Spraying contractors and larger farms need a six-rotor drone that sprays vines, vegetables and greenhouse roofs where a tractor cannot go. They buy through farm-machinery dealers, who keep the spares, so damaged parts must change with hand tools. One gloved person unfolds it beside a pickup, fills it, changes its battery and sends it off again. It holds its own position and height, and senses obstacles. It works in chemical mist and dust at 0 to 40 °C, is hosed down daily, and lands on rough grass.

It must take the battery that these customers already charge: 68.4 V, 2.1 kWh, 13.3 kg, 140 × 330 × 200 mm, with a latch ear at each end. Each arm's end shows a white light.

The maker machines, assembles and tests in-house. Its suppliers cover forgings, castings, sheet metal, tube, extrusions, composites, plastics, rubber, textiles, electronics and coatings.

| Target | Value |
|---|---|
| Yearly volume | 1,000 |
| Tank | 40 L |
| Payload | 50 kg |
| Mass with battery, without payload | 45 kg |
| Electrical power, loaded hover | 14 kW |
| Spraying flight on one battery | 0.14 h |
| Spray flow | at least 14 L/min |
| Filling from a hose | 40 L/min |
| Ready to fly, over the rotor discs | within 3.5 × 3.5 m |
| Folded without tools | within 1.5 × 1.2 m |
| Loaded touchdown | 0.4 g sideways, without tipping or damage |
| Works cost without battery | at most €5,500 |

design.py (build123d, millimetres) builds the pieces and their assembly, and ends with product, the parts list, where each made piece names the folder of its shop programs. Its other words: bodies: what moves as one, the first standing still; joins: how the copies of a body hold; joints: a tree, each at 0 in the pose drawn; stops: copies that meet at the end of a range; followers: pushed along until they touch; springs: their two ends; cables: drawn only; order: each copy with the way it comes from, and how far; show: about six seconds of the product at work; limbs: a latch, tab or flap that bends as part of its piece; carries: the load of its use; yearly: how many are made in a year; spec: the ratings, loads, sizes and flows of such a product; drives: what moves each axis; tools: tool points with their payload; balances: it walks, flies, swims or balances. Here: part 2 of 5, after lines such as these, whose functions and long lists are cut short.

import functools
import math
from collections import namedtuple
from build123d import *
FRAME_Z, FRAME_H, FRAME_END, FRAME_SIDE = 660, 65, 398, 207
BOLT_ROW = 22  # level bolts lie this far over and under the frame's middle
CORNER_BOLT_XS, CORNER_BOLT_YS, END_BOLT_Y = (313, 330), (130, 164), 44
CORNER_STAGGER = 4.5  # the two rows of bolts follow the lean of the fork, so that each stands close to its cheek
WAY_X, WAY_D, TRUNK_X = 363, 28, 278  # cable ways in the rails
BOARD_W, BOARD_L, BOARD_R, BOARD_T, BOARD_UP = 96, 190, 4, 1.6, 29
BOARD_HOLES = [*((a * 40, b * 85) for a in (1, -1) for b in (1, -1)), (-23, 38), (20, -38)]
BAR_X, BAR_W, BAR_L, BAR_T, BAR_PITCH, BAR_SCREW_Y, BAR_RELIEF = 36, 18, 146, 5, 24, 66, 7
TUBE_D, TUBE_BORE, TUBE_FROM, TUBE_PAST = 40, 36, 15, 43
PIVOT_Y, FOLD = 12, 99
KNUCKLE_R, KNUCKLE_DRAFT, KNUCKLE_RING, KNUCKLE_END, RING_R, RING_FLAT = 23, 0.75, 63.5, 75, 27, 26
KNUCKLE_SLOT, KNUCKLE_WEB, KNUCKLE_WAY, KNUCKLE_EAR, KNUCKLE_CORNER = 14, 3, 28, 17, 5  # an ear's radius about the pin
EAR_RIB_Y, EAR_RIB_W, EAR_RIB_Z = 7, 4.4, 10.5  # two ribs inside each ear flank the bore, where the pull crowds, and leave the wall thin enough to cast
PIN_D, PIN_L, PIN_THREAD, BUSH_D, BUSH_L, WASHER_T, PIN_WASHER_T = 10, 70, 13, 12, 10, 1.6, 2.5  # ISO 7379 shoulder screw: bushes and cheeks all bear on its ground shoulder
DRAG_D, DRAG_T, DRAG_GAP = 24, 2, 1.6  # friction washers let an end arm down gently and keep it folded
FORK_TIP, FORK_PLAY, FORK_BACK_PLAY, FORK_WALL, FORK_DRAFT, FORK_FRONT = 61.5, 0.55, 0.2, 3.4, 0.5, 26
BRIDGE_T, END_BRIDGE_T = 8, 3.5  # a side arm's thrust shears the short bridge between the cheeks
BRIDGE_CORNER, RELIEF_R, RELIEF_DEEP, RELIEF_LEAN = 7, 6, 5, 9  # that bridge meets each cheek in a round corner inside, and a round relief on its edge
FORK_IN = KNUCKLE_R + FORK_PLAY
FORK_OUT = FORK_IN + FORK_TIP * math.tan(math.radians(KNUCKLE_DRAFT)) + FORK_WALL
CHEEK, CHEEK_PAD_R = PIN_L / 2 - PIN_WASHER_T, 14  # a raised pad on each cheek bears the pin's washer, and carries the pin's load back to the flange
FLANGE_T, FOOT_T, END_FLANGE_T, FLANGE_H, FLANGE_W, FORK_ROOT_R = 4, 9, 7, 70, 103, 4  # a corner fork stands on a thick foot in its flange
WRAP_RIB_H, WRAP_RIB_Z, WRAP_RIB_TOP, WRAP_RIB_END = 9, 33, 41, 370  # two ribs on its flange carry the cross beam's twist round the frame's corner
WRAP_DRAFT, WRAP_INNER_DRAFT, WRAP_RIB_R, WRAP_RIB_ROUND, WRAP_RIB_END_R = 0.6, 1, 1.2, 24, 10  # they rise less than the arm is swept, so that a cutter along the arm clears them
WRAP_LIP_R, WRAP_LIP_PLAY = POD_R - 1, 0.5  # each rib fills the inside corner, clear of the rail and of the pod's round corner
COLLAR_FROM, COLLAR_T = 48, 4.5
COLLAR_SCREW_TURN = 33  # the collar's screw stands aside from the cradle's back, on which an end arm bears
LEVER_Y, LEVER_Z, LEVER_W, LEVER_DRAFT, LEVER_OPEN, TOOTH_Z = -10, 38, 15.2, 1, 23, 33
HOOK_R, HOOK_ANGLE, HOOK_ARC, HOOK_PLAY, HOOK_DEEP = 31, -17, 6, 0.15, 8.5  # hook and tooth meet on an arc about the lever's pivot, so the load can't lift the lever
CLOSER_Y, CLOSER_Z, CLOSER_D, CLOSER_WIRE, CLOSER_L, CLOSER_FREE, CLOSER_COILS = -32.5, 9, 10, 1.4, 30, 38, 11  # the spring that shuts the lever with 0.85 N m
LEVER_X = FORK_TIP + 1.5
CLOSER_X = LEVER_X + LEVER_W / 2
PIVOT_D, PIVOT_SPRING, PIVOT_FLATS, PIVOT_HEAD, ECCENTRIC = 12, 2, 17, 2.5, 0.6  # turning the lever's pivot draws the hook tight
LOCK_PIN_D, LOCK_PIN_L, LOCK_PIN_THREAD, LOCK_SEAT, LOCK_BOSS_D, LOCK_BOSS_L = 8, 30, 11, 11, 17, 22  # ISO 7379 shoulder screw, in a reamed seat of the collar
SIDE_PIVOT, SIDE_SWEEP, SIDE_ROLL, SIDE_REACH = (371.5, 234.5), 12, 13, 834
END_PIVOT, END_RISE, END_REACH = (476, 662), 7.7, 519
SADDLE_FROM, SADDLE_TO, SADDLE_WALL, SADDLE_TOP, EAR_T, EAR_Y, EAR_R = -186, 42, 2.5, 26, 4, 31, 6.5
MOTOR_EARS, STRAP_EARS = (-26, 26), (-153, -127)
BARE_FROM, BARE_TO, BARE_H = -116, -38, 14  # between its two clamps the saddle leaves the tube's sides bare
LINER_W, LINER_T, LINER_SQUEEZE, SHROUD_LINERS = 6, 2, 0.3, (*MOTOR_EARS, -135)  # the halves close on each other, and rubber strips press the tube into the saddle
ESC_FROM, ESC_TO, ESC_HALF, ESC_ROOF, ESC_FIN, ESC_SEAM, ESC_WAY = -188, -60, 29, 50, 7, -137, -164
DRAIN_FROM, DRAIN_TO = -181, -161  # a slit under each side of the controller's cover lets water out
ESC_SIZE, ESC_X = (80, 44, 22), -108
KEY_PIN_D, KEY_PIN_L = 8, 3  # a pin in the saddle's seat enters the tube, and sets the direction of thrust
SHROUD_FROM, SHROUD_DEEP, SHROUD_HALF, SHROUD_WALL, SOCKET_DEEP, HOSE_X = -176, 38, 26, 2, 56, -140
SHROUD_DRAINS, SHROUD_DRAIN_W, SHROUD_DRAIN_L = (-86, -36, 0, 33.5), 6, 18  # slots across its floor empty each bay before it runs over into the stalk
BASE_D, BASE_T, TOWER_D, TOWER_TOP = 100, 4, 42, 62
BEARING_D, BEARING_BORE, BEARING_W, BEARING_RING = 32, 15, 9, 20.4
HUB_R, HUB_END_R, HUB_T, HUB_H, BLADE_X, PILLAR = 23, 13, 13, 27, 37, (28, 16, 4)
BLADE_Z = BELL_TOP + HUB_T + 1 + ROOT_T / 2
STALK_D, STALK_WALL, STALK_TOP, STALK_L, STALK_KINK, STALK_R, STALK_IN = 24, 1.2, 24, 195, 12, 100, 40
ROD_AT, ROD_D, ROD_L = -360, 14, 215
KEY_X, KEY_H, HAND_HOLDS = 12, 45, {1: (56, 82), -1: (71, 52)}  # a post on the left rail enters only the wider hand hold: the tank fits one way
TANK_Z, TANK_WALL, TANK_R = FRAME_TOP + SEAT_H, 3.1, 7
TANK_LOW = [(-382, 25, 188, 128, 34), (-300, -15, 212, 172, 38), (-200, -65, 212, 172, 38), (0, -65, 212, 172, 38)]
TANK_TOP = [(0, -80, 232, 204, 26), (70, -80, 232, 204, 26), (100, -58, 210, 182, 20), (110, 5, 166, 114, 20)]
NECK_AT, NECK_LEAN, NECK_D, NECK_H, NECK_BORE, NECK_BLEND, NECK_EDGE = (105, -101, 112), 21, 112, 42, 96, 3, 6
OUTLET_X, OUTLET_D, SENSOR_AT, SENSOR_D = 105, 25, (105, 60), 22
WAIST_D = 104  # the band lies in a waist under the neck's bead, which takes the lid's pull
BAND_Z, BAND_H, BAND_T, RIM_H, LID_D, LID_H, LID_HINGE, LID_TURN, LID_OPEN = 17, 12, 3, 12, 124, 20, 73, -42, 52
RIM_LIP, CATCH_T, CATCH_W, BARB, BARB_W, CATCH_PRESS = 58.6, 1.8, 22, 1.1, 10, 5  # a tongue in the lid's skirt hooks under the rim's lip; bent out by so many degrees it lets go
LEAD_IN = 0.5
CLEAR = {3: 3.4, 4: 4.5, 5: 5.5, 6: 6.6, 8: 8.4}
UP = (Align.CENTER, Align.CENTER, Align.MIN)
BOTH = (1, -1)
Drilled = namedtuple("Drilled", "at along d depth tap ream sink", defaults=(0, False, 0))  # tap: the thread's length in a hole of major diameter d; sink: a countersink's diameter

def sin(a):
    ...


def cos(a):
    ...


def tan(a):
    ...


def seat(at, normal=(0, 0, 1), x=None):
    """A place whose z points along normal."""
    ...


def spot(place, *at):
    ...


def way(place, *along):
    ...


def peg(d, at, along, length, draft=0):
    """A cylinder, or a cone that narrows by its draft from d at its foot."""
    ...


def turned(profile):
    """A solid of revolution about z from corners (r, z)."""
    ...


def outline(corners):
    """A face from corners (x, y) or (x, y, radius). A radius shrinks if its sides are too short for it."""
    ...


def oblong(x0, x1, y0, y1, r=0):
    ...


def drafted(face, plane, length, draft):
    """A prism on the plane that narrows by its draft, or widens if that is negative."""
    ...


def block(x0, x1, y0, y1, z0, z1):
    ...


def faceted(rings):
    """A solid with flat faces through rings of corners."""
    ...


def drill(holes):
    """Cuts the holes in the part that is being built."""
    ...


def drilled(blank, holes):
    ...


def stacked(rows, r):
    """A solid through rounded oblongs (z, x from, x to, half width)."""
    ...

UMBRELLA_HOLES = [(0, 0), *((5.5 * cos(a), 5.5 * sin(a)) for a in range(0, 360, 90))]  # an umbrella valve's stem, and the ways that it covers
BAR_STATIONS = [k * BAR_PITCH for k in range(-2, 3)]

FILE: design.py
BAR_HOLES = [*(Drilled((0, y, BAR_T), (0, 0, -1), 6, BAR_T + 5, BAR_T + 2) for y in BAR_STATIONS),
             *(Drilled((0, s * BAR_SCREW_Y, BAR_T), (0, 0, -1), 4, BAR_T + 5, BAR_T + 2) for s in BOTH)]


def make_bus_bar():
    """Carries the rotors' current from lug to lug, and feeds the board through the plated pads under its two sprung screws."""
    with BuildPart() as bar:
        Box(BAR_W, BAR_L, BAR_T, align=UP)
        drill(BAR_HOLES)
    return bar.part


BOARD_CUTS = [*((x, y, 4.3) for x, y in BOARD_HOLES), *((a * BAR_X, b * BAR_SCREW_Y, 4.3) for a in BOTH for b in BOTH),
              *((a * BAR_X, y, BAR_RELIEF) for a in BOTH for y in BAR_STATIONS)]


def make_distribution_board():
    with BuildPart() as board:
        with BuildSketch():
            RectangleRounded(BOARD_W, BOARD_L, BOARD_R)
            for x, y, d in BOARD_CUTS:
                with Locations((x, y)):
                    Circle(d / 2, mode=Mode.SUBTRACT)
        extrude(amount=BOARD_T)
    return board.part


# ---------------------------------------------------------------- Tank

NECK = Pos(*NECK_AT) * Rot(NECK_LEAN, 0, 0)  # in the tank's frame


def octagons(rows):
    return [[(x, y, z) for x, y in ((x0 + c, -w), (x1 - c, -w), (x1, c - w), (x1, w - c), (x1 - c, w), (x0 + c, w), (x0, w - c), (x0, c - w))] for z, x0, x1, w,
            c in rows]


def dent(at, normal, w, h, depth):
    """A recess whose ends slope so far that a mould drawn over the corner clears them; at is the middle of its floor."""
    place = seat(at, normal, Vector(normal).cross(Vector(0, 0, 1)))
    return faceted([[spot(place, a * (w / 2 + k * tan(46)), b * (h / 2 + k * tan(35)), k) for a, b in ((1, 1), (-1, 1), (-1, -1), (1, -1))]
                    for k in (0, depth)])


@functools.cache
def tank_facets():
    waist = TANK_LOW[-1][3]
    shoulder = faceted(octagons(TANK_TOP)).cut(*(dent((x, s * waist, -12), (0, s, 0), w, 66, 38) for s, (x, w) in HAND_HOLDS.items()),
                                              dent((-62, 0, 90), (-1, 0, 0), 100, 100, 24))  # hand holds
    ribs = [dent((x, 0, z), (s, 0, 0), 194, 24, 12) for x, z, s in ((-55, -45, -1), (202, -152, 1))]
    belly = faceted(octagons(TANK_LOW)).clean().cut(*(dent((88, s * (waist - 10), z), (0, s, 0), w, h, 12) for s in BOTH for z, w,
                                                      h in ((-228, 60, 56), (-152, 94, 22))), *ribs)
    return shoulder.fuse(belly).clean().solids()[0]


@functools.cache
def tank_skin(wall):
    """The tank's outside, or with a wall the room in it."""
    body = tank_facets().fillet(TANK_R, tank_facets().edges())
    body = body.offset_3d([], -wall) if wall else body
    waist, bead, under = WAIST_D / 2 - wall, NECK_D / 2 - wall, BAND_Z + BAND_H + wall * tan(22.5)
    neck = turned([(0, -55), (waist, -55), (waist, under), (bead, under + bead - waist), (bead, NECK_H - wall), (0, NECK_H - wall)])
    neck = NECK * neck.fillet(NECK_EDGE - wall, neck.edges().filter_by(GeomType.CIRCLE).sort_by(Axis.Z)[-1:])
    skin = body.fuse(neck)
    return skin.fillet(NECK_BLEND + wall, new_edges(body, neck, combined=skin))


TANK_HOLES = [Drilled(spot(NECK, 0, 0, NECK_H), way(NECK, 0, 0, -1), NECK_BORE, 36),
              Drilled((OUTLET_X, 0, TANK_LOW[0][0]), (0, 0, 1), OUTLET_D, 14), Drilled((*SENSOR_AT, TANK_LOW[0][0]), (0, 0, 1), SENSOR_D, 12)]


def make_tank():
    outside, room = tank_skin(0), tank_skin(TANK_WALL)
    with BuildPart() as tank:
        add(outside)
        add(room, mode=Mode.SUBTRACT)
        drill(TANK_HOLES)
    return tank.part


LID_LUG, HINGE_EAR = 8, 4  # half the lug's width; an ear's thickness
HINGE_DOWN = NECK_H - BAND_Z - BAND_H / 2  # from the lid's rim to its hinge
BAND_SLIT, BUCKLE_Y, BUCKLE_BOSS, EARS_HALF = 3, WAIST_D / 2 + 7, 9, LID_LUG + HINGE_EAR + 0.4
BUCKLE_HOLES = [Drilled((BAND_SLIT / 2 + HINGE_EAR, s * BUCKLE_Y, BAND_H / 2), (-1, 0, 0), 3.9, HINGE_EAR + 3) for s in BOTH]
BAND_HOLES = [Drilled((LID_HINGE, EARS_HALF, BAND_H / 2), (0, -1, 0), 4.2, 2 * EARS_HALF + 3), *BUCKLE_HOLES]
LID_HOLES = [Drilled((LID_HINGE, LID_LUG + 1, -HINGE_DOWN), (0, -1, 0), 4.2, 2 * LID_LUG + 5)]


@functools.cache
def neck_band_blank():
    """Half of the band round the waist, under the bead. Its two ears pinch the lid's lug."""
    ear = BAND_SLIT / 2 + HINGE_EAR
    with BuildPart() as band:
        add(peg(WAIST_D + 2 * BAND_T + 0.6, (0, 0, 0), (0, 0, 1), BAND_H, 1))
        for s in BOTH:
            ys = sorted((s * (LID_LUG - 0.1), s * EARS_HALF))
            add(drafted(oblong(WAIST_D / 2 - 2, LID_HINGE + 7, *ys), Plane.XY, BAND_H, 0.5))
        add(drafted(oblong(-ear, ear, -BUCKLE_Y - 4.5, BUCKLE_Y + 4.5), Plane.XY, BAND_H, 0.5))
        add([peg(WAIST_D, (0, 0, BAND_H), (0, 0, -1), BAND_H, -0.5), drafted(oblong(-WAIST_D, BAND_SLIT / 2, -WAIST_D, WAIST_D), Plane.XY, BAND_H + 1, -0.5)],
            mode=Mode.SUBTRACT)
    return band.part


def make_neck_band():
    return drilled(neck_band_blank(), BAND_HOLES)


def band_strap_rooms():
    """The waist, and the pilots of the two screws."""
    return [peg(WAIST_D, (0, 0, -WAIST_D / 2), (0, 0, 1), WAIST_D + BAND_H), *(peg(2.9, (BAND_SLIT / 2, s * BUCKLE_Y, BAND_H / 2), (1, 0, 0), BUCKLE_BOSS, 0.6) for s in BOTH)]


def make_band_strap():
    """The other half. Two screws draw it tight: the gaps take up 1.8% of the girth."""
    foot = ALONG.offset(BAND_SLIT / 2)
    with BuildPart() as strap:
        add(peg(WAIST_D + 2 * BAND_T, (0, 0, 0), (0, 0, 1), BAND_H))
        add(drafted(oblong(-WAIST_D, WAIST_D, 0, BAND_H), foot, WAIST_D / 2 + BAND_T, 0.5), mode=Mode.INTERSECT)
        add(drafted(oblong(-BUCKLE_Y - 4.2, BUCKLE_Y + 4.2, BAND_H / 2 - 4.2, BAND_H / 2 + 4.2, 4), foot, BUCKLE_BOSS, 1))
        add(band_strap_rooms(), mode=Mode.SUBTRACT)
    return strap.part


RIM_FLOOR, RIM_BORE = 2.5, NECK_BORE - 4.6


def make_filler_rim():
    """Is spun into the neck. It is the lid's seat, and the strainer lies on its floor."""
    r, spigot, bore = NECK_D / 2, NECK_BORE / 2 - 0.02, RIM_BORE / 2
    with BuildPart() as rim:
        add(turned([(bore, -6), (spigot - 0.4, -6), (spigot, -TANK_WALL), (spigot, 0), (RIM_LIP, 0), (RIM_LIP - 0.03, 1.4), (r - 0.15, 5), (r - 0.3, RIM_H),
                    (r - 2.6, RIM_H), (r - 2.9, RIM_FLOOR), (bore + 0.2, RIM_FLOOR)]))
    return rim.part


STRAINER_R, STRAINER_FOOT, STRAINER_NECK, STRAINER_DEEP, STRAINER_WALL = RIM_BORE / 2 - 0.2, 33, 8, 120, 2
STRAINER_SLOTS, STRAINER_SLOT = 36, 2.4
STRAINER_ROOM = [(STRAINER_R - STRAINER_WALL, 0), (STRAINER_R - STRAINER_WALL - 0.3, -STRAINER_NECK), (STRAINER_FOOT - STRAINER_WALL, STRAINER_WALL - STRAINER_DEEP),
                 (0, STRAINER_WALL - STRAINER_DEEP)]


def strainer_slots():
    """They run from under the rim out through the floor's edge, and widen outward, so that they draw without a slide."""
    _, (top, high), (foot, low), _ = STRAINER_ROOM
    lean, half = (top - foot) / (high - low), STRAINER_SLOT / 2
    slot = faceted([[(foot + (z - low) * lean + out, s * (half + out * tan(10)), z) for out, s in ((-0.2, -1), (3, -1), (3, 1), (-0.2, 1))]
                    for z in (-STRAINER_DEEP - 1, high - 2)])
    return [Rot(0, 0, k * 360 / STRAINER_SLOTS) * slot for k in range(STRAINER_SLOTS)]


def make_strainer():
    """A deep basket in the neck, which lifts out to be rinsed. 50 L/min fill its lowest 30 mm, and the tank's air leaves through the slots above."""
    r = STRAINER_R
    with BuildPart() as basket:
        add(turned([(0, -STRAINER_DEEP), (STRAINER_FOOT - 0.2, -STRAINER_DEEP), (r - 0.3, -STRAINER_NECK), (r, 0), (r + 5, 0), (r + 4.97, STRAINER_WALL),
                    (r - STRAINER_WALL + 0.1, STRAINER_WALL), *STRAINER_ROOM]))
        add(strainer_slots(), mode=Mode.SUBTRACT)
        with BuildSketch(Plane.XY.offset(-STRAINER_DEEP)):
            with PolarLocations(19, STRAINER_SLOTS // 2):
                SlotOverall(14, STRAINER_SLOT)
        extrude(amount=STRAINER_WALL, mode=Mode.SUBTRACT)
    return basket.part


LID_ROOM = [(LID_D / 2 - 2.6, 0), (LID_D / 2 - 3, LID_H - 5), (LID_D / 2 - 5, LID_H - 2.5), (43, LID_H - 2.5), (41, LID_H - 4.5), (21, LID_H - 4.5),
            (19, LID_H - 2.5), (0, LID_H - 2.5)]
LUG_HALF, LUG_LOW = LID_LUG + 0.1, -HINGE_DOWN - 6


def lug_room():
    return drafted(oblong(LID_D / 2 + 2.5, LID_HINGE + 3.6, 2.6 - LUG_HALF, LUG_HALF - 2.6), Plane.XY.offset(LUG_LOW), 7.5 - LUG_LOW, 0.5)


CATCH_IN, CATCH_L, BARB_TIP, BARB_H = -RIM_LIP - 1.2, LID_H - 2.5, BARB - RIM_LIP, 3.5
CATCH_OUT = CATCH_IN - CATCH_T


def catch_room():
    return drafted(oblong(CATCH_IN, CATCH_IN + 8, -CATCH_W / 2 - 0.6, CATCH_W / 2 + 0.6), Plane.XY, CATCH_L, 0.5)


def barb_window():
    """Through it the mould reaches the barb's top; it lies outside the seal."""
    return drafted(oblong(CATCH_IN, BARB_TIP + 0.1, -BARB_W / 2 - 0.1, BARB_W / 2 + 0.1), Plane.XY, LID_H + 1, -0.5)


def lid_catch():
    """The tongue with its thumb tab and, under the rim's level, its barb."""
    tongue = drafted(oblong(CATCH_OUT, CATCH_IN + 6, -CATCH_W / 2, CATCH_W / 2), Plane.XY, LID_H, 0.5)
    tab = drafted(oblong(CATCH_OUT - 6, CATCH_OUT + 1, 1 - CATCH_W / 2, CATCH_W / 2 - 1, 0.8), Plane.XY, 2.5, 2)
    barb = faceted([[(CATCH_OUT + k, -w, z), (x, -w, z), (x, w, z), (CATCH_OUT + k, w, z)] for k, x, w,
                    z in ((0, BARB_TIP, BARB_W / 2, 0), (0.4, CATCH_IN + 0.2, BARB_W / 2 - 0.2, -BARB_H))])
    return [tongue, tab, barb]


@functools.cache
def lid_blank():
    r = LID_D / 2
    with BuildPart() as lid:
        add(turned([(r, 0), (r - 0.6, LID_H - 4), (r - 4, LID_H), (42, LID_H), (40, LID_H - 2), (22, LID_H - 2), (20, LID_H), (0, LID_H), *LID_ROOM[::-1]]))
        add(drafted(oblong(r - 2, LID_HINGE + 6, -LUG_HALF, LUG_HALF), Plane.XY, 10, 0.5))
        add(drafted(oblong(r, LID_HINGE + 6, -LUG_HALF, LUG_HALF), Plane.XY, LUG_LOW, 0.5))
        add(lug_room(), mode=Mode.SUBTRACT)
        add(drafted(oblong(-r - 5, BARB_TIP + 0.3, -CATCH_W / 2 - 1.2, CATCH_W / 2 + 1.2), Plane.XY, LID_H + 1, -0.5), mode=Mode.SUBTRACT)
        add(lid_catch())
        add([catch_room(), barb_window()], mode=Mode.SUBTRACT)
        with Locations(UMBRELLA_HOLES):
            Hole(1.5)
    return lid.part


def make_lid():
    return drilled(lid_blank(), LID_HOLES)


LID_SEAL_D, LID_SEAL_BORE, LID_SEAL_T = 113.6, 92, 8


def make_lid_seal():
    with BuildPart() as ring:
        Cylinder(LID_SEAL_D / 2, LID_SEAL_T, align=UP)
        Hole(LID_SEAL_BORE / 2)
    return ring.part


# ---------------------------------------------------------------- Arms: where they stand

Arm = namedtuple("Arm", "name hinge motor reach hand spin angle kink stalk pod")


def about_frame(turn):
    return Pos(0, 0, FRAME_Z) * turn * Pos(0, 0, -FRAME_Z)


SIDE_HINGES = {side: Pos(*SIDE_PIVOT, FRAME_Z) * Rot(0, 0, 90 - SIDE_SWEEP) * Rot(side * SIDE_ROLL, 0, 0) for side in BOTH}  # 1 left, -1 right: front arms fold upward, rear arms downward
END_HINGE = Pos(END_PIVOT[0], 0, END_PIVOT[1]) * Rot(0, -END_RISE, 0) * Rot(-90, 0, 0)
PODS = [Rot(0, 0, 0), Rot(0, 0, 180)]  # front, rear
CORNERS = [about_frame(Rot(*turn)) for turn in ((0, 0, 0), (180, 0, 0), (0, 180, 0), (0, 0, 180))]


def end_arm(name, pod, spin, angle, kink):
    hinge = PODS[pod] * END_HINGE
    return Arm(name, hinge, hinge * Pos(END_REACH, 0, 0) * Rot(90, 0, 0), END_REACH, -1, spin, angle, kink, None, pod)


def side_arm(name, corner, spin, angle, kink, cant, stalk):
    side = BOTH[corner % 2]
    hinge = CORNERS[corner] * SIDE_HINGES[side]
    hand = 1 if way(hinge, 0, 0, 1).Z > 0 else -1  # the side of the fork that lies on top, and carries the lever
    motor = hinge * Pos(SIDE_REACH, 0, 0) * Rot(-side * SIDE_ROLL - hand * cant + (0 if hand > 0 else 180), 0, 0)
    return Arm(name, hinge, motor, SIDE_REACH, hand, spin, angle, kink, stalk, corner // 2)


# spin: 1 is anticlockwise from above; angle: of the hub, from the arm; kink: of each blade at rest; cant: of the motor toward the middle; stalk: its x
ARMS = [end_arm("front", 0, 1, -53, 10), end_arm("rear", 1, -1, 83, -1),
        side_arm("front left", 0, -1, -90, 0, 0, -60), side_arm("front right", 1, 1, -10, -4, 0, -60),
        side_arm("rear left", 2, 1, -63, 2, 12, -112), side_arm("rear right", 3, -1, -4, 3, 12, -112)]


def rotor_place(arm):
    return arm.motor * Rot(0, 0, arm.angle)


def blade_place(arm, k):
    return rotor_place(arm) * Rot(0, 0, 180 * (k - 1)) * Pos(BLADE_X, 0, BLADE_Z) * Rot(0, 0, blade_kink(arm, k))


def blade_kink(arm, k):
    return arm.kink if k == 1 else -arm.kink


def lever_place(arm):
    return arm.hinge * Pos(LEVER_X, LEVER_Y, arm.hand * LEVER_Z)


def stalk_place(arm):
    """Origin in the stalk's top; x is the side away from the aircraft's middle."""
    return arm.motor * Pos(arm.stalk, 0, -STALK_TOP) * Rot(0, 0, -90 * arm.hand)


STALK_FOOT = Pos(-STALK_R, 0, -STALK_L) * Rot(0, STALK_KINK, 0) * Pos(STALK_R, 0, 0)


def atomizer_place(arm):
    return stalk_place(arm) * STALK_FOOT


# ---------------------------------------------------------------- Fold

ALONG = Plane.YZ  # sketches across the arm: (y, z) at x = 0


def cradle(r, front, corner=0):
    """A section that is round at the back and square toward +y."""
    back = [Edge.make_three_point_arc((0, r), (-r, 0), (0, -r)), *Wire.make_polygon([(0, -r), (front, -r), (front, r), (0, r)], close=False).edges()]
    face = Face(Wire(back))
    face = face.fillet_2d(corner, face.vertices().group_by(Axis.X)[-1]) if corner else face
    return face if face.normal_at().Z > 0 else -face


KNUCKLE_FRONT_DRAFT, EAR_RUN = 0.6, 15
KNUCKLE_FRONT = RING_FLAT + 0.05 + (KNUCKLE_RING - EAR_RUN) * tan(KNUCKLE_FRONT_DRAFT)  # where the ears have run out into the knuckle's front face
BRIDGE_X = -((KNUCKLE_FRONT + 0.05 - PIVOT_Y) - (FORK_FRONT + 0.7 - PIVOT_Y) * cos(FOLD)) / sin(FOLD)  # the knuckle meets the bridge here


def fork_body(root):
    """The cradle in which the knuckle lies, from x = root to its tip: shut as far as the bridge, and open to +y beyond."""
    high, back = CHEEK - 0.1 - FORK_TIP * tan(FORK_DRAFT), PIVOT_Y - CHEEK_PAD_R
    pads = outline([(root - 1, back - 1), (CHEEK_PAD_R, back + 2, CHEEK_PAD_R - 2), (CHEEK_PAD_R, FORK_FRONT - 5, 8), (2, FORK_FRONT + 2), (root - 1, FORK_FRONT + 4)])
    with BuildPart(mode=Mode.PRIVATE) as fork:
        add(drafted(cradle(FORK_OUT, 2 * FORK_FRONT), ALONG.offset(FORK_TIP), root - FORK_TIP, -FORK_DRAFT))
        extrude(pads, PIN_L, both=True)
        add(drafted(oblong(-PIN_L, FORK_FRONT, -high, high, 4), ALONG.offset(FORK_TIP), root - FORK_TIP, -FORK_DRAFT), mode=Mode.INTERSECT)
    return fork.part


def fork_room(root, bridge, draft, corner=3):
    """Ahead of the bridge, and behind it."""
    wide = FORK_IN + FORK_TIP * tan(KNUCKLE_DRAFT)
    at_bridge = FORK_IN + BRIDGE_X * tan(KNUCKLE_DRAFT)
    across = ALONG.shift_origin((0, FORK_PLAY - FORK_BACK_PLAY, 0))
    return [drafted(cradle(wide, 2 * FORK_FRONT), across.offset(FORK_TIP), BRIDGE_X - FORK_TIP, KNUCKLE_DRAFT),
            drafted(cradle(at_bridge - 0.2, FORK_FRONT + 0.65 - bridge, corner), across.offset(BRIDGE_X), root - BRIDGE_X, draft)]


def end_fork_core():
    """Hollows an end fork's barrel from the frame's side, and the pads with it."""
    half = CHEEK - FORK_WALL - 2
    pads = drafted(oblong(PIVOT_Y - CHEEK_PAD_R + 4, FORK_FRONT - 6, -half, half, 3), ALONG.offset(BRIDGE_X - 6), END_ROOT - BRIDGE_X + 6, -1)
    return [fork_room(END_ROOT, END_BRIDGE_T, -1)[1], pads]


def drag_room():
    """Sets an end fork's cheeks back for the two friction washers."""
    half = KNUCKLE_R + DRAG_GAP + FORK_TIP * tan(KNUCKLE_DRAFT)
    return drafted(oblong(PIVOT_Y - DRAG_D / 2 - 1.5, 2 * FORK_FRONT, -half, half, 2), ALONG.offset(FORK_TIP), BRIDGE_X - FORK_TIP, KNUCKLE_DRAFT)


COLLAR_SCREW_X, COLLAR_SCREW_WAY = (COLLAR_FROM + FORK_TIP) / 2, Vector(0, -cos(COLLAR_SCREW_TURN), sin(COLLAR_SCREW_TURN))


def collar_screw(r):
    """On the axis of the collar's screw, this far from the arm's."""
    return Vector(COLLAR_SCREW_X, 0, 0) + COLLAR_SCREW_WAY * r


def fork_holes(hinge, bolts):
    back = hinge.inverse()
    return [Drilled((0, PIVOT_Y, CHEEK + 0.5), (0, 0, -1), PIN_D, 2 * CHEEK + 5, ream=True), Drilled(collar_screw(FORK_OUT + 0.2), -COLLAR_SCREW_WAY, 3, 10, 7),
            *(Drilled(spot(back, *at), way(back, *along), CLEAR[6], FOOT_T + 3) for at, along in bolts)]


ROOT_BOLTS, OUTER_BOLTS = ({side: [((x + side * b * CORNER_STAGGER, FRAME_SIDE + thick, FRAME_Z + b * BOLT_ROW), (0, -1, 0)) for b in BOTH] for side in BOTH}
                           for x, thick in zip(CORNER_BOLT_XS[::-1], (FOOT_T, FLANGE_T)))
WRAP_BOLTS = [((FRAME_END + FLANGE_T, y, FRAME_Z + b * BOLT_ROW), (-1, 0, 0)) for y in CORNER_BOLT_YS for b in BOTH]
END_BOLTS = [((FRAME_END + END_FLANGE_T, a * END_BOLT_Y, FRAME_Z + b * BOLT_ROW), (-1, 0, 0)) for a in BOTH for b in BOTH]
CORNER_FORK_HOLES = {side: fork_holes(SIDE_HINGES[side], ROOT_BOLTS[side] + OUTER_BOLTS[side] + WRAP_BOLTS) for side in BOTH}
END_FORK_HOLES = fork_holes(END_HINGE, END_BOLTS)
WRAP_X, WRAP_Y, END_ROOT = CORNER_BOLT_XS[0] - CORNER_STAGGER - 9, CORNER_BOLT_YS[0] - 11, -90  # where the corner fork's two flanges end, and the end fork's body


def frame_corner(side):
    """The frame's corner, as the corner fork sees it."""
    return SIDE_HINGES[side].inverse() * block(0, FRAME_END, 0, FRAME_SIDE, FRAME_Z - 200, FRAME_Z + 200)


def frame_end():
    return END_HINGE.inverse() * block(0, FRAME_END, -200, 200, FRAME_Z - 200, FRAME_Z + 200)


def root_edges(fork, body, place, axis, at):
    """Where a fork's body stands on its flange, whose face lies at this coordinate of the frame."""
    skin = body.shell()
    on_flange = [e for e in fork.edges() if all(abs(tuple(spot(place, *(e @ t)))[axis] - at) < 0.01 for t in (0, 0.5, 1))]
    return [e for e in on_flange if all(skin.distance_to(e @ t) < 0.01 for t in (0.2, 0.5, 0.8))]

def relieved(ahead):
    """The room ahead of the bridge, with a relief at each cheek. It is deepest beside the knuckle's ear, which a blend so large would meet."""
    floor, lean = BRIDGE_X - RELIEF_DEEP, FORK_FRONT * tan(RELIEF_LEAN)
    z = FORK_IN + floor * tan(KNUCKLE_DRAFT)
    low = z - 2 * RELIEF_R - 1
    section = [(0, FORK_IN), (floor, z, RELIEF_R), (floor, z - RELIEF_R - 2, 3), (BRIDGE_X + 1, low), (0, low)]
    corners = [block(floor, floor / 2, PIVOT_Y, PIVOT_Y + FORK_FRONT, *sorted((s * (z - RELIEF_R), s * CHEEK))) for s in BOTH]
    reliefs = [Solid.extrude(Plane.XZ.offset(-PIVOT_Y) * handed(section, s), (lean, FORK_FRONT, s * lean * tan(KNUCKLE_DRAFT))) for s in BOTH]
    return ahead.cut(*corners).fuse(*reliefs)


def level_wedge(half, start, length, draft):
    """Lies level in the frame, and tapers along the front left arm, as the corner fork is milled."""
    return SIDE_HINGES[1] * Rot(-SIDE_ROLL, 0, 0) * drafted(oblong(-150, 150, -half, half), ALONG.offset(start), length, draft)


def wrap_ribs():
    """Along the upper and lower edge of a corner fork's flange, and round the frame's corner onto its foot."""
    x, y, local = FRAME_END + FLANGE_T, FRAME_SIDE + FOOT_T, SIDE_HINGES[1].inverse()
    tip, crest, low, rise = WRAP_Y - FLANGE_T * tan(SIDE_SWEEP), y + WRAP_RIB_H, Plane.XY.offset(FRAME_Z - FLANGE_H), (0, 0, 2 * FLANGE_H)
    plan = outline([(FRAME_END, WRAP_Y), (x, tip), (x + (crest - tip) * tan(SIDE_SWEEP - WRAP_DRAFT), crest, WRAP_RIB_ROUND),
                    (WRAP_RIB_END + crest - FRAME_SIDE, crest, WRAP_RIB_END_R), (WRAP_RIB_END, FRAME_SIDE), (FRAME_END, FRAME_SIDE, WRAP_LIP_R)])
    outside = outline([(WRAP_X, y), (x, y, 3), (x, 0), (2 * x, 0), (2 * x, 2 * y), (WRAP_X, 2 * y)])
    channel = Solid.extrude(low * outside, rise).intersect(level_wedge(WRAP_RIB_Z, -120, 190, -WRAP_INNER_DRAFT)).solids()[0]
    roots = [e for e in channel.edges() if e.bounding_box().size.Z < FLANGE_T and e.center().X < x + 1 and e.center().Y < y + 1]
    rail_end = level_wedge(FRAME_H / 2 + WRAP_LIP_PLAY, spot(local, FRAME_END, FRAME_SIDE, FRAME_Z).X, -2 * WRAP_LIP_R, -WRAP_INNER_DRAFT)
    with BuildPart() as ribs:
        add(Solid.extrude(low * plan, rise))
        add(level_wedge(WRAP_RIB_TOP, -120, 190, WRAP_DRAFT), mode=Mode.INTERSECT)
        add(channel.fillet(WRAP_RIB_R, roots), mode=Mode.SUBTRACT)
        add(rail_end.intersect(SIDE_HINGES[1] * frame_corner(1)).solids(), mode=Mode.SUBTRACT)
    return local * ribs.part


@functools.cache
def left_fork_blank():
    """The fork of a side arm, milled from a forging. Its ribbed flange wraps the frame's corner, and ties rail to cross beam."""
    x, y, root, local = FRAME_END + FLANGE_T, FRAME_SIDE + FOOT_T, -45, SIDE_HINGES[1].inverse()
    plan = outline([(WRAP_X, FRAME_SIDE), (WRAP_X + 4, y), (x, y, 3), (x, WRAP_Y - FLANGE_T * tan(SIDE_SWEEP)), (FRAME_END, WRAP_Y), (FRAME_END, FRAME_SIDE)])
    flange = local * Solid.extrude(Plane.XY.offset(FRAME_Z - FLANGE_H) * plan, (0, 0, 2 * FLANGE_H))
    toe = drafted(oblong(FORK_FRONT + 18, 90, -60, 60), ALONG.offset(root), -root, -3)
    toe = toe.intersect(local * block(0, FRAME_END, FRAME_SIDE + FLANGE_T, 2 * FRAME_SIDE, 0, 2 * FRAME_Z)).solids()
    taper = Rot(-SIDE_ROLL, 0, 0) * drafted(oblong(-150, 150, -FLANGE_H / 2 - 1, FLANGE_H / 2 + 1), ALONG.offset(-120), 190, 0.6)
    lobe = drafted(outline([(-36, 26), (-8, CHEEK + 5.5, 30), (FORK_FRONT + 9, CHEEK + 5.5, 10), (FORK_FRONT + 24, 20), (0, 0)]), ALONG.offset(root), 65, 1)
    flare = peg(2 * CHEEK + 3.5, (-24, 0, 0), (1, 0, 0), 36, 12)  # leads the back's pull into the corner
    body, (ahead, behind) = fork_body(root), fork_room(root, BRIDGE_T, KNUCKLE_DRAFT, BRIDGE_CORNER)
    with BuildPart() as fork:
        add([body, flange])
        fillet([e for e in root_edges(fork, body, SIDE_HINGES[1], 1, y) if e.center().Y > 0], FORK_ROOT_R)
        add(flare.cut(block(root, 20, 0.5, 40, -40, 40)))
        add(taper.fuse(lobe), mode=Mode.INTERSECT)
        add([frame_corner(1), *toe], mode=Mode.SUBTRACT)
        add(wrap_ribs())
        add([relieved(ahead), *behind.cut(local * block(0, FRAME_END, 0, y - 3.5, 0, 2 * FRAME_Z)).solids()], mode=Mode.SUBTRACT)
        add(peg(WAY_D + 3, (0, 2, 0), (-1, 0, 0), 50, 2), mode=Mode.SUBTRACT)
    return fork.part


def right_fork_blank():
    with BuildPart() as fork:
        add(left_fork_blank())
        mirror(about=Plane.XY, mode=Mode.REPLACE)
    return fork.part


@functools.cache
def end_fork_blank():
    """The longer fork of an end arm, which folds downward. Its barrel is cored from the frame's side."""
    pad = END_HINGE.inverse() * Solid.extrude(Plane.YZ.offset(FRAME_END) * oblong(-100, 100, FRAME_Z - 100, FRAME_Z + 100), (END_FLANGE_T, 0, 0))
    plan = drafted(oblong(-FRAME_H / 2 - 8, FRAME_H / 2 - 2, -FLANGE_W / 2, FLANGE_W / 2, 8), ALONG.offset(END_ROOT), 30, 1.5)
    body = fork_body(END_ROOT)
    with BuildPart() as fork:
        add(body)
        add(pad.intersect(plan).solids())
        fillet(root_edges(fork, body, END_HINGE, 0, FRAME_END + END_FLANGE_T), FORK_ROOT_R)
        add([fork_room(END_ROOT, END_BRIDGE_T, -1)[0], *end_fork_core(), drag_room(), frame_end()], mode=Mode.SUBTRACT)
    return fork.part


def make_left_fork():
    return drilled(left_fork_blank(), CORNER_FORK_HOLES[1])


def make_right_fork():
    return drilled(right_fork_blank(), CORNER_FORK_HOLES[-1])


def make_end_fork():
    return drilled(end_fork_blank(), END_FORK_HOLES)


TUBE_SCREW_X = (KNUCKLE_RING + KNUCKLE_END) / 2
TUBE_SEAT = TUBE_D + 0.1
KNUCKLE_HOLES = [Drilled((0, PIVOT_Y, KNUCKLE_R + 0.5), (0, 0, -1), BUSH_D, 2 * KNUCKLE_R + 6, ream=True),
                 *(Drilled((TUBE_SCREW_X, s * RING_FLAT, 0), (0, -s, 0), 4, 12, 9) for s in BOTH)]


def knuckle_relief():
    """Takes the front face back from the ears' crest to the ring's flat."""
    crest = PIVOT_Y + KNUCKLE_EAR + 0.3
    plan = outline([(1, crest), (EAR_RUN, KNUCKLE_FRONT, 18), (KNUCKLE_RING, RING_FLAT + 0.05), (KNUCKLE_RING, crest + 3), (1, crest + 2)])
    return Solid.extrude(Plane.XY.offset(-RING_R) * plan, (0, 0, 2 * RING_R))


def knuckle_room(bore):
    """The tube's socket, the way for the cables through its floor, a core under each tooth, and a bevel on the two corners beyond the ears."""
    bevels = [drafted(handed([(18.2, 24.6), (19, 19.5, 4), (28, 9), (28, 24.6)], s), ALONG.offset(KNUCKLE_RING), TUBE_FROM + 1 - KNUCKLE_RING, KNUCKLE_DRAFT) for s in BOTH]
    return [bore, peg(KNUCKLE_WAY + 0.3, (TUBE_FROM, 0, 0), (-1, 0, 0), KNUCKLE_WEB + 1, 2), *(peg(4.6, (KNUCKLE_END, 13, s * 23), (-1, 0, 0), 9, 2) for s in BOTH),
            *bevels, knuckle_relief()]


def hook_face(r, top, low):
    """Three corners, from the lever's pivot: an arc about it, whose straight ends run on to z = top and z = low."""
    y, z = r / cos(HOOK_ARC) * cos(HOOK_ANGLE), r / cos(HOOK_ARC) * sin(HOOK_ANGLE)
    return (y - (top - z) * tan(HOOK_ANGLE + HOOK_ARC), top), (y, z, r), (y - (low - z) * tan(HOOK_ANGLE - HOOK_ARC), low)


def handed(corners, hand):
    return outline([(y, hand * z, *r) for y, z, *r in corners])


HOOK_Z = TOOTH_Z - LEVER_Z
TOOTH_TOP, TOOTH_ARC, TOOTH_ROOT = ((y + LEVER_Y, z + LEVER_Z, *r) for y, z, *r in hook_face(HOOK_R, HOOK_Z, HOOK_Z - HOOK_DEEP - 1.5))
TOOTH = [(7, 24), (11.5, TOOTH_Z, 2), (*TOOTH_TOP, 0.6), TOOTH_ARC, (*TOOTH_ROOT, 1), (21, 14), (7, 14)]


def knuckle_body():
    with BuildSketch() as ring:
        Circle(RING_R)
        Rectangle(2 * RING_FLAT, 2 * RING_R + 2, mode=Mode.INTERSECT)
        add([handed(TOOTH, s) for s in BOTH])  # a tooth for the lever, on whichever side lies on top
    with BuildPart() as knuckle:
        grown = KNUCKLE_RING * tan(KNUCKLE_DRAFT)
        add(drafted(cradle(KNUCKLE_R + grown, PIVOT_Y + KNUCKLE_EAR + grown, KNUCKLE_CORNER + grown), ALONG.offset(KNUCKLE_RING),
                    -KNUCKLE_RING - KNUCKLE_EAR - 1, KNUCKLE_DRAFT))
        add(drafted(oblong(-KNUCKLE_WAY / 2 - 1, 40, -KNUCKLE_SLOT, KNUCKLE_SLOT, 7), ALONG.offset(TUBE_FROM - KNUCKLE_WEB), -30, -1), mode=Mode.SUBTRACT)
        for y in (PIVOT_Y - EAR_RIB_Y, PIVOT_Y + EAR_RIB_Y):
            add([drafted(oblong(y - EAR_RIB_W / 2, y + EAR_RIB_W / 2, *sorted((s * EAR_RIB_Z, s * (KNUCKLE_SLOT + 3))), 1), ALONG.offset(TUBE_FROM - KNUCKLE_WEB), -30, 0.6)
                 for s in BOTH])
        add(block(-20, 0, -40, 40, -40, 40).cut(peg(2 * KNUCKLE_EAR - 0.4, (0, PIVOT_Y, -50), (0, 0, 1), 100)), mode=Mode.SUBTRACT)
        add(drafted(ring.face(), ALONG.offset(KNUCKLE_RING), KNUCKLE_END - KNUCKLE_RING, LEVER_DRAFT))
    return knuckle.part


def make_knuckle():
    body = knuckle_body()
    with BuildPart() as knuckle:
        add(body)
        add(knuckle_room(peg(TUBE_SEAT, (KNUCKLE_END, 0, 0), (-1, 0, 0), KNUCKLE_END - TUBE_FROM)), mode=Mode.SUBTRACT)
        add(peg(TUBE_SEAT + 2 * LEAD_IN, (KNUCKLE_END, 0, 0), (-1, 0, 0), 2 * LEAD_IN, 45), mode=Mode.SUBTRACT)
        drill(KNUCKLE_HOLES)
    return knuckle.part


COLLAR_IN = FORK_OUT + 0.05
COLLAR_BACK = COLLAR_IN + COLLAR_T
PIVOT_SCREW_Z = LEVER_Z + ECCENTRIC
COLLAR_HOLES = [*(Drilled((LEVER_X, LEVER_Y, s * PIVOT_SCREW_Z), (-1, 0, 0), LOCK_PIN_D, LOCK_SEAT, ream=True) for s in BOTH),
                *(Drilled((LEVER_X - LOCK_SEAT, LEVER_Y, s * PIVOT_SCREW_Z), (-1, 0, 0), 6, LOCK_BOSS_L - LOCK_SEAT + 5, LOCK_BOSS_L - LOCK_SEAT + 2) for s in BOTH),
                *(Drilled((CLOSER_X, CLOSER_Y, s * CLOSER_Z), (0, 0, -s), 4, 9, 6.5) for s in BOTH),
                Drilled(collar_screw(COLLAR_BACK + 0.5), -COLLAR_SCREW_WAY, CLEAR[3], 8)]


def collar_room():
    length = FORK_TIP - COLLAR_FROM
    return drafted(cradle(COLLAR_IN + length * tan(FORK_DRAFT), 2 * FORK_FRONT), ALONG.offset(COLLAR_FROM), length + 5, FORK_DRAFT)


def collar_cores():
    """The seat and the tapped hole of the lever's screw, as cast."""
    return [peg(d, (LEVER_X, LEVER_Y, s * PIVOT_SCREW_Z), (-1, 0, 0), deep, 1) for s in BOTH for d, deep in ((LOCK_PIN_D - 1, LOCK_SEAT - 1), (4.6, LOCK_BOSS_L))]


def collar_pockets():
    return [peg(4, (COLLAR_FROM, LEVER_Y - 6, s * 29), (1, 0, 0), 11, 3) for s in BOTH]


def lever_stop(s):
    """A curved lug on the collar's rim, on whose end the open lever's heel lands."""
    with BuildSketch(mode=Mode.PRIVATE) as lug:
        SlotArc(Edge.make_circle(COLLAR_IN + 2.1, start_angle=180 - s * 47.5 - 6, end_angle=180 - s * 47.5 + 6), 4)
    return lug.face() if lug.face().normal_at().Z > 0 else -lug.face()


def closer_seat(s):
    """A shelf on the collar's back, on which the lever's spring stands."""
    inside = -COLLAR_IN - 0.1
    shelf = handed([(2 * CLOSER_Y - inside - 0.8, 4, 1), (inside, 4, 1), (inside, CLOSER_Z + 0.3, 1), (2 * CLOSER_Y - inside - 0.8, CLOSER_Z + 0.3, 1)], s)
    return drafted(shelf, ALONG.offset(COLLAR_FROM), CLOSER_X + CLOSER_D / 2 + 0.5 - COLLAR_FROM, 1)


@functools.cache
def lock_collar_blank():
    """Carries the lever at the fork's tip. It is a piece of its own so that the end fork leaves its die"""
    length, r = FORK_TIP - COLLAR_FROM, LOCK_BOSS_D / 2
    with BuildPart() as collar:
        add(drafted(cradle(COLLAR_BACK + 0.3, FORK_FRONT - 4, 2), ALONG.offset(COLLAR_FROM), length, 1))
        for s in BOTH:
            add(drafted(handed([(LEVER_Y - r - 2, 24), (LEVER_Y - r, PIVOT_SCREW_Z + r, r - 0.5), (LEVER_Y + r, PIVOT_SCREW_Z + r, r - 0.5), (LEVER_Y + r + 2, 27)], s),
                        ALONG.offset(COLLAR_FROM), LEVER_X - COLLAR_FROM, 1))
            add(peg(LOCK_BOSS_D - 3, (COLLAR_FROM, LEVER_Y, s * PIVOT_SCREW_Z), (-1, 0, 0), COLLAR_FROM + LOCK_BOSS_L - LEVER_X, 3))
            add([drafted(lever_stop(s), ALONG.offset(FORK_TIP), 8, 2), closer_seat(s)])
        add([collar_room(), *collar_pockets(), *collar_cores()], mode=Mode.SUBTRACT)
    return collar.part


def make_lock_collar():
    return drilled(lock_collar_blank(), COLLAR_HOLES)


# The lever about its pivot: a tail for the spring, a heel for the stop, the hook with a round relief at its root, and the handle.
# The handle's underside is a ramp of 15 degrees: the tooth of an arm that is swung out lifts the lever, and the spring snaps it shut.
LEVER_LEAN = LEVER_W * tan(LEVER_DRAFT)
TAIL_Y, TAIL_Z, TAIL_T, LEVER_TIP = CLOSER_Y - LEVER_Y, CLOSER_Z + CLOSER_L - LEVER_Z, 5, (90, -8)
HOOK_ROOT, HOOK_FACE, HOOK_TIP = hook_face(HOOK_R + HOOK_PLAY - LEVER_LEAN, HOOK_Z + 1.8, HOOK_Z - HOOK_DEEP)
LEVER_PLAN = [(TAIL_Y - 6, TAIL_Z, 1.5), (TAIL_Y - 6, TAIL_Z + TAIL_T, 1.5), (TAIL_Y + 7, TAIL_Z + TAIL_T, 3), (-7, 13, 10), (28, 14.5, 16), (56, 3.5, 25), (76, -1.5, 14),
              (LEVER_TIP[0], LEVER_TIP[1] + 7.5, 2.5), (LEVER_TIP[0], LEVER_TIP[1] - 3.5, 2.5), (66, -3.5, 20), (HOOK_TIP[0] + 2.5, HOOK_TIP[1], 5), (*HOOK_TIP, 0.7),
              HOOK_FACE, (*HOOK_ROOT, 1.7), (HOOK_ROOT[0] - 3.8, HOOK_ROOT[1], 2), (HOOK_ROOT[0] - 5.4, HOOK_Z - LEVER_LEAN, 1.5), (14, HOOK_Z - LEVER_LEAN, 3),
              (7, -8, 8), (TAIL_Y + 7, -8, 1.5), (TAIL_Y + 7, TAIL_Z, 1.5)]
LEVER_POCKET = [(7, -4.6), (7, 10.6, 1), (27, 11.4, 13), (52, 1.8, 1.5), (52, -3.7, 1.5), (34.5, -8.5, 1.5), (35, 0.5, 3), (22, 0.5, 5)]


def lever_holes(hand):
    return [Drilled((LEVER_W, 0, 0), (-1, 0, 0), PIVOT_D, LEVER_W + 4),
            Drilled((LEVER_W / 2, TAIL_Y, hand * (TAIL_Z + TAIL_T)), (0, 0, -hand), 5, TAIL_T + 4, TAIL_T + 2)]


def lever_blank(hand):
    """Drafted from its outer face, so that hook and tooth lean alike and bear over their whole width."""
    with BuildPart() as lever:
        add(drafted(handed(LEVER_PLAN, hand), ALONG.offset(LEVER_W), -LEVER_W, LEVER_DRAFT))
        add(drafted(handed(LEVER_POCKET, hand), ALONG, LEVER_W - 3, 2.5), mode=Mode.SUBTRACT)
        add(peg(PIVOT_D + 7, (LEVER_W, 0, 0), (-1, 0, 0), LEVER_W, 1.5))
        add([peg(PIVOT_D - 0.5, (0, 0, 0), (1, 0, 0), LEVER_W, 2.5), peg(4.4, (0, -11, 0), (1, 0, 0), LEVER_W - 3, 2.5)], mode=Mode.SUBTRACT)
    return lever.part


def make_lock_lever_a():
    return drilled(lever_blank(1), lever_holes(1))


def make_lock_lever_b():
    return drilled(lever_blank(-1), lever_holes(-1))


def make_lever_spring():
    with BuildPart() as spring:
        Cylinder(CLOSER_D / 2, CLOSER_L, align=UP)
        Hole(CLOSER_D / 2 - CLOSER_WIRE)
    return spring.part


PIVOT_L, PIVOT_BODY = LEVER_W + PIVOT_SPRING, PIVOT_D - 0.15
PIVOT_HOLES = [Drilled((ECCENTRIC, 0, PIVOT_L + PIVOT_HEAD), (0, 0, -1), LOCK_PIN_D, PIVOT_L + PIVOT_HEAD + 4, ream=True)]


def make_eccentric_pivot():
    """A spanner turns it until the hook draws tight, and the lever's screw clamps it there. The hook's pull goes through that screw's ground shoulder into
    the collar; the shoulder ends 0.7 short of its seat's floor, so that all the preload is on this sleeve."""
    with BuildPart() as pivot:
        Cylinder(PIVOT_BODY / 2, PIVOT_L, align=UP)
        with BuildSketch(Plane.XY.offset(PIVOT_L)):
            RegularPolygon(PIVOT_FLATS / 2, 6, major_radius=False)
        extrude(amount=PIVOT_HEAD)
        drill(PIVOT_HOLES)
    return pivot.part


def make_arm_tube(arm):
    """Roll-wrapped carbon tube, bought cut and drilled; in the motor's frame."""
    hinge = arm.motor.inverse() * arm.hinge
    start = TUBE_FROM - arm.reach
    holes = [Drilled(spot(hinge, TUBE_SCREW_X, 0, 0), way(hinge, 0, s, 0), 4.2, TUBE_D) for s in BOTH]
    holes += [Drilled((ESC_WAY, 0, 0), (0, 0, 1), 24, TUBE_D), Drilled((0, 0, 0), (0, 0, 1), KEY_PIN_D + 0.1, TUBE_D)]
    if arm.stalk:
        holes += [Drilled((arm.stalk, 0, 0), (0, 0, -1), 16, TUBE_D), Drilled((SHROUD_FROM + 16, 0, 0), (0, 0, -1), 20, TUBE_D)]
    if arm.stalk and not arm.pod:
        holes += [Drilled((ROD_AT, 0, 0), (0, 0, -1), 8, TUBE_D)]
    with BuildPart() as tube:
        add(peg(TUBE_D, (start, 0, 0), (1, 0, 0), TUBE_PAST - start))
        add(peg(TUBE_BORE, (start, 0, 0), (1, 0, 0), TUBE_PAST - start), mode=Mode.SUBTRACT)
        drill(holes)
    return tube.part


# ---------------------------------------------------------------- Motor mount

SADDLE_R, LINER_R = TUBE_D / 2 + SADDLE_WALL, TUBE_D / 2 + LINER_T - LINER_SQUEEZE
EARS = [(x, s * EAR_Y) for x in (*MOTOR_EARS, *STRAP_EARS) for s in BOTH]


def half_shell(x0, x1, r):
    """Half a sleeve on the tube; still solid."""
    return peg(2 * r, (x0, 0, 0), (1, 0, 0), x1 - x0).intersect(drafted(oblong(x0, x1, -30, 30), Plane.XY, 30, 1.5)).solids()[0]


def ear_pair(xs):
    return drafted(oblong(xs[0] - EAR_R - 1, xs[1] + EAR_R + 1, -EAR_Y - EAR_R, EAR_Y + EAR_R, EAR_R), Plane.XY, EAR_T, 1.5)


def tube_room(r=TUBE_D / 2):
    return peg(2 * r, (-250, 0, 0), (1, 0, 0), 350)


def bare_sides():
    return Solid.extrude(Plane.XZ.offset(-40) * outline([(BARE_FROM, 0), (BARE_TO, 0), (BARE_TO - 3, BARE_H, 4), (BARE_FROM + 3, BARE_H, 4)]), (0, -80, 0))


CLAMP_BOSS = 10
SADDLE_HOLES = [Drilled((0, s * EAR_Y, 0), (0, 0, 1), 5, CLAMP_BOSS + 4, CLAMP_BOSS + 2) for s in BOTH]


def saddle_passages():
    """The cables' way, the holes for the eight through screws, the cores of the two tapped holes, and the arch over the tube's sides."""
    return [peg(23, (ESC_WAY, 0, 0), (0, 0, 1), SADDLE_R + 1, 1.5), *(peg(CLEAR[5] + 0.7, (x, y, 0), (0, 0, 1), SADDLE_TOP, 0.75) for x, y in EARS),
            *(peg(3.8, h.at, h.along, CLAMP_BOSS, 2) for h in SADDLE_HOLES), bare_sides()]


@functools.cache
def motor_saddle_blank():
    """The upper half of the clamp: four posts for the motor, and a bed for the controller."""
    with BuildPart() as saddle:
        add([half_shell(SADDLE_FROM, SADDLE_TO, SADDLE_R), ear_pair(MOTOR_EARS), ear_pair(STRAP_EARS)])
        add(drafted(oblong(ESC_FROM, ESC_TO, -ESC_HALF, ESC_HALF, 8), Plane.XY, EAR_T, 1.5))
        for x in MOTOR_EARS:
            add([peg(2 * EAR_R - 1, (x, s * EAR_Y, EAR_T), (0, 0, 1), SADDLE_TOP - EAR_T, 1.5) for s in BOTH])
            add(drafted(oblong(x - 2, x + 2, -EAR_Y, EAR_Y), Plane.XY.offset(EAR_T), SADDLE_TOP - EAR_T, 1.5))
        for x in (ESC_X - 30, ESC_X + 30):
            add(drafted(oblong(x - 2, x + 2, -22, 22, 1.5), Plane.XY.offset(EAR_T), SADDLE_TOP - EAR_T, 1.5))
        add([peg(2 * EAR_R - 2, (0, s * EAR_Y, EAR_T), (0, 0, 1), CLAMP_BOSS - EAR_T, 2) for s in BOTH])
        drains = [drafted(handed([(DRAIN_FROM, SADDLE_R), (DRAIN_TO, SADDLE_R), (DRAIN_TO, EAR_Y), (DRAIN_FROM, EAR_Y)], s), Plane.XY.offset(EAR_T), -0.5, 10) for s in BOTH]
        add([tube_room(), *saddle_passages(), *drains], mode=Mode.SUBTRACT)
        add(peg(KEY_PIN_D, (0, 0, TUBE_D / 2 + 0.5), (0, 0, -1), KEY_PIN_L + 0.5, 1.5))
    return saddle.part


def make_motor_saddle():
    return drilled(motor_saddle_blank(), SADDLE_HOLES)


STRAP_MIDDLE = sum(STRAP_EARS) / 2
STRAP_PAIR = [x - STRAP_MIDDLE for x in STRAP_EARS]
CLAMP_RIBS = [x / 2 for x in MOTOR_EARS]


def ear_holes(xs):
    return [peg(CLEAR[5] + 0.3, (x, s * EAR_Y, 0), (0, 0, 1), EAR_T, 2) for x in xs for s in BOTH]


def clamp_rib(x, waist, crown):
    """Carries the flanges' load round the tube."""
    return faceted([[(x - t, -w, z), (x + t, -w, z), (x + t, w, z), (x - t, w, z)] for t, w, z in ((2, EAR_Y + 5, EAR_T), (1.7, waist, 20), (1.5, 10, crown))])


def lower_clamp(xs, ribs, feet):
    """A lower half of the clamp, drawn the other way up, about its middle. A rubber strip lies under each rib."""
    half = max(xs)
    with BuildPart() as clamp:
        add([half_shell(-half - 9, half + 9, LINER_R + SHROUD_WALL), ear_pair((-half, half))])
        for x in (-half - 4, half + 4):
            add(drafted(oblong(x - 2, x + 2, -16, 16, 1.5), Plane.XY.offset(10), feet - 10, 2))
        add([clamp_rib(x, 24, 28) for x in ribs])
        add([tube_room(LINER_R), *ear_holes(xs)], mode=Mode.SUBTRACT)
    return clamp.part


def make_motor_clamp():
    return lower_clamp([*MOTOR_EARS, 0], CLAMP_RIBS, 25)


def make_controller_strap():
    return lower_clamp(STRAP_PAIR, [0], 33)


def make_clamp_liner():
    """Squeezed, it presses with about 600 N, whatever the screws' torque."""
    with BuildPart() as strip:
        add(peg(2 * LINER_R, (-LINER_W / 2, 0, 0), (1, 0, 0), LINER_W))
        add([tube_room(LINER_R - LINER_T), block(-LINER_W, LINER_W, -30, 30, -30, 2)], mode=Mode.SUBTRACT)
    return strip.part


def trough(wall):
    """The shroud's outside, or with a wall its room; drawn the other way up."""
    half, deep = SHROUD_HALF - wall, SHROUD_DEEP - wall
    section = outline([(-half, 0), (half, 0), (half - 1.2, deep, 22 - wall), (1.2 - half, deep, 22 - wall)])
    bar = Solid.extrude(ALONG.offset(SHROUD_FROM - 5) * section, (SADDLE_TO - SHROUD_FROM + 10, 0, 0))
    return bar.intersect(drafted(oblong(SHROUD_FROM + wall, SADDLE_TO - wall, -40, 40), Plane.XY, 45, 4)).solids()[0]


def shroud_holes(x):
    return [Drilled((x, 0, SOCKET_DEEP), (0, 0, -1), STALK_D + 0.1, SOCKET_DEEP - STALK_TOP + 9),
            Drilled((x + STALK_D / 2 + 4.5, 0, SOCKET_DEEP - 8), (-1, 0, 0), 4, 10, 7)]


def socket_core(x):
    """The stalk's socket as cast."""
    return peg(STALK_D - 0.5, (x, 0, SOCKET_DEEP), (0, 0, -1), SOCKET_DEEP - STALK_TOP, 1.5)


def shroud_seat():
    """The cradles are set back for the rubber strips, and the two end walls just clear the tube."""
    return [tube_room(TUBE_D / 2 + 0.5), peg(2 * LINER_R, (SHROUD_FROM + 8, 0, 0), (1, 0, 0), SADDLE_TO - SHROUD_FROM - 16)]


@functools.cache
def shroud_blank(x):
    """The long lower half of a side arm's clamp, with the socket for the stalk at x; drawn the other way up."""
    with BuildPart() as shroud:
        add([trough(0), ear_pair(MOTOR_EARS), ear_pair(STRAP_EARS), *(clamp_rib(rib, 24, 27) for rib in (*CLAMP_RIBS, STRAP_MIDDLE))])
        add(trough(SHROUD_WALL), mode=Mode.SUBTRACT)
        for rib in SHROUD_LINERS:  # cradles for the strips
            plan = oblong(rib - LINER_W / 2 - 0.2, rib + LINER_W / 2 + 0.2, -30, 30)
            add(drafted(plan, Plane.XY.offset(SHROUD_DEEP), -SHROUD_DEEP, 0.6).intersect(trough(1)).solids())
        add(peg(STALK_D + 9, (x, 0, SHROUD_DEEP - 12), (0, 0, 1), SOCKET_DEEP - SHROUD_DEEP + 12, 1).cut(trough(1.5)))
        add(peg(STALK_D + 9, (x, 0, SHROUD_DEEP), (0, 0, -1), SHROUD_DEEP - STALK_TOP, 1.5).intersect(trough(1)).solids())
        add([*shroud_seat(), socket_core(x), *ear_holes([*MOTOR_EARS, 0, *STRAP_EARS])], mode=Mode.SUBTRACT)
        add(drafted(oblong(HOSE_X - 19, HOSE_X, -6, 6, 5.5), Plane.XY.offset(SHROUD_DEEP - 6), 8, -2), mode=Mode.SUBTRACT)  # the hose's way out
        with BuildSketch(mode=Mode.PRIVATE) as drain:
            SlotOverall(SHROUD_DRAIN_L, SHROUD_DRAIN_W, rotation=90)
        with Locations([(at, 0, SHROUD_DEEP + 1) for at in SHROUD_DRAINS]):
            add(drafted(drain.face(), Plane.XY, -SHROUD_WALL - 3, 2), mode=Mode.SUBTRACT)
    return shroud.part


def make_front_shroud():
    return drilled(shroud_blank(ARMS[2].stalk), shroud_holes(ARMS[2].stalk))


def make_rear_shroud():
    return drilled(shroud_blank(ARMS[4].stalk), shroud_holes(ARMS[4].stalk))


ESC_LUG_H, ESC_WALL = 9, ESC_ROOF - SADDLE_TOP - ESC_SIZE[2]
ESC_COVER_HOLES = [Drilled((x, s * EAR_Y, EAR_T + ESC_LUG_H), (0, 0, -1), 5, ESC_LUG_H + 4, ESC_LUG_H + 2) for x in STRAP_EARS for s in BOTH]


def controller_body(wall):
    knee = ESC_ROOF - 14
    rows = [(EAR_T, 0, 0), (knee - wall * 0.3, 1.2, 1.2), (ESC_ROOF - wall, 9 - wall * 0.5, 3)]
    return stacked([(z, ESC_FROM + a + wall, ESC_TO - b - wall, ESC_HALF - b - wall) for z, a, b in rows], 8 - wall)


def controller_hump(wall):
    """The flat-topped inner end, over the plug."""
    plan = oblong(ESC_FROM + 8 + wall, ESC_SEAM - 1 - wall, wall + 3.5 - ESC_HALF, ESC_HALF - 3.5 - wall, 6 - wall)
    return drafted(plan, Plane.XY.offset(ESC_ROOF - 3), ESC_FIN + 2 - wall, 15)


def controller_openings():
    """The arches over the saddle and over the tube's bare sides, and the way for the motor's three leads."""
    return [peg(2 * SADDLE_R + 1, (ESC_FROM - 5, 0, 0), (1, 0, 0), ESC_TO - ESC_FROM + 10), bare_sides(),
            Solid.extrude(ALONG.offset(ESC_TO - 9) * outline([(-11, 0), (11, 0), (9, 35, 4), (-9, 35, 4)]), (12, 0, 0))]


def lug_cores():
    return [peg(3.8, (x, s * EAR_Y, EAR_T), (0, 0, 1), ESC_LUG_H, 2) for x in STRAP_EARS for s in BOTH]


@functools.cache
def controller_cover_blank():
    """A finned lid that presses the controller onto its bed and cools it."""
    fins = [drafted(oblong(ESC_SEAM + 1, ESC_TO - 8, y - 1.3, y + 1.3, 1), Plane.XY.offset(ESC_ROOF - 1), ESC_FIN + 1, 3) for y in range(-21, 22, 7)]
    fall = outline([(ESC_TO - 32, ESC_ROOF + ESC_FIN + 1), (ESC_TO - 6, ESC_ROOF + 1), (ESC_TO - 6, ESC_ROOF + ESC_FIN + 1)])  # of the fins, toward the motor
    with BuildPart() as lid:
        add([controller_body(0), controller_hump(0)])
        add([peg(2 * EAR_R - 2, (x, s * EAR_Y, EAR_T), (0, 0, 1), ESC_LUG_H, 2) for x in STRAP_EARS for s in BOTH])
        add(fins)
        add(Solid.extrude(Plane.XZ.offset(-ESC_HALF) * fall, (0, -2 * ESC_HALF, 0)), mode=Mode.SUBTRACT)
        add(drafted(oblong(STRAP_EARS[1] + EAR_R, ESC_TO - 8, -ESC_HALF - 0.4, ESC_HALF + 0.4, 2), Plane.XY.offset(EAR_T), SADDLE_TOP - EAR_T, 1))  # a band along each side
        add([controller_body(ESC_WALL), controller_hump(ESC_WALL), *controller_openings(), *lug_cores()], mode=Mode.SUBTRACT)
    return lid.part


def make_controller_cover():
    return drilled(controller_cover_blank(), ESC_COVER_HOLES)


# ---------------------------------------------------------------- Motor and propeller

BASE_TOP, BASE_BOSS = SADDLE_TOP + BASE_T, 10
BEARING_SEAT, FLOAT_SEAT, BEARING_STOP = BEARING_D - 0.01, BEARING_D + 0.015, BEARING_D - 3  # M7 and H7 for a sealed 6002 with C3 clearance
BASE_HOLES = [Drilled((x, s * EAR_Y, SADDLE_TOP + BASE_BOSS), (0, 0, -1), 5, BASE_BOSS + 4, BASE_BOSS + 2) for x in MOTOR_EARS for s in BOTH]
BASE_RIM, LEAD_NOTCH = 3.5, 22
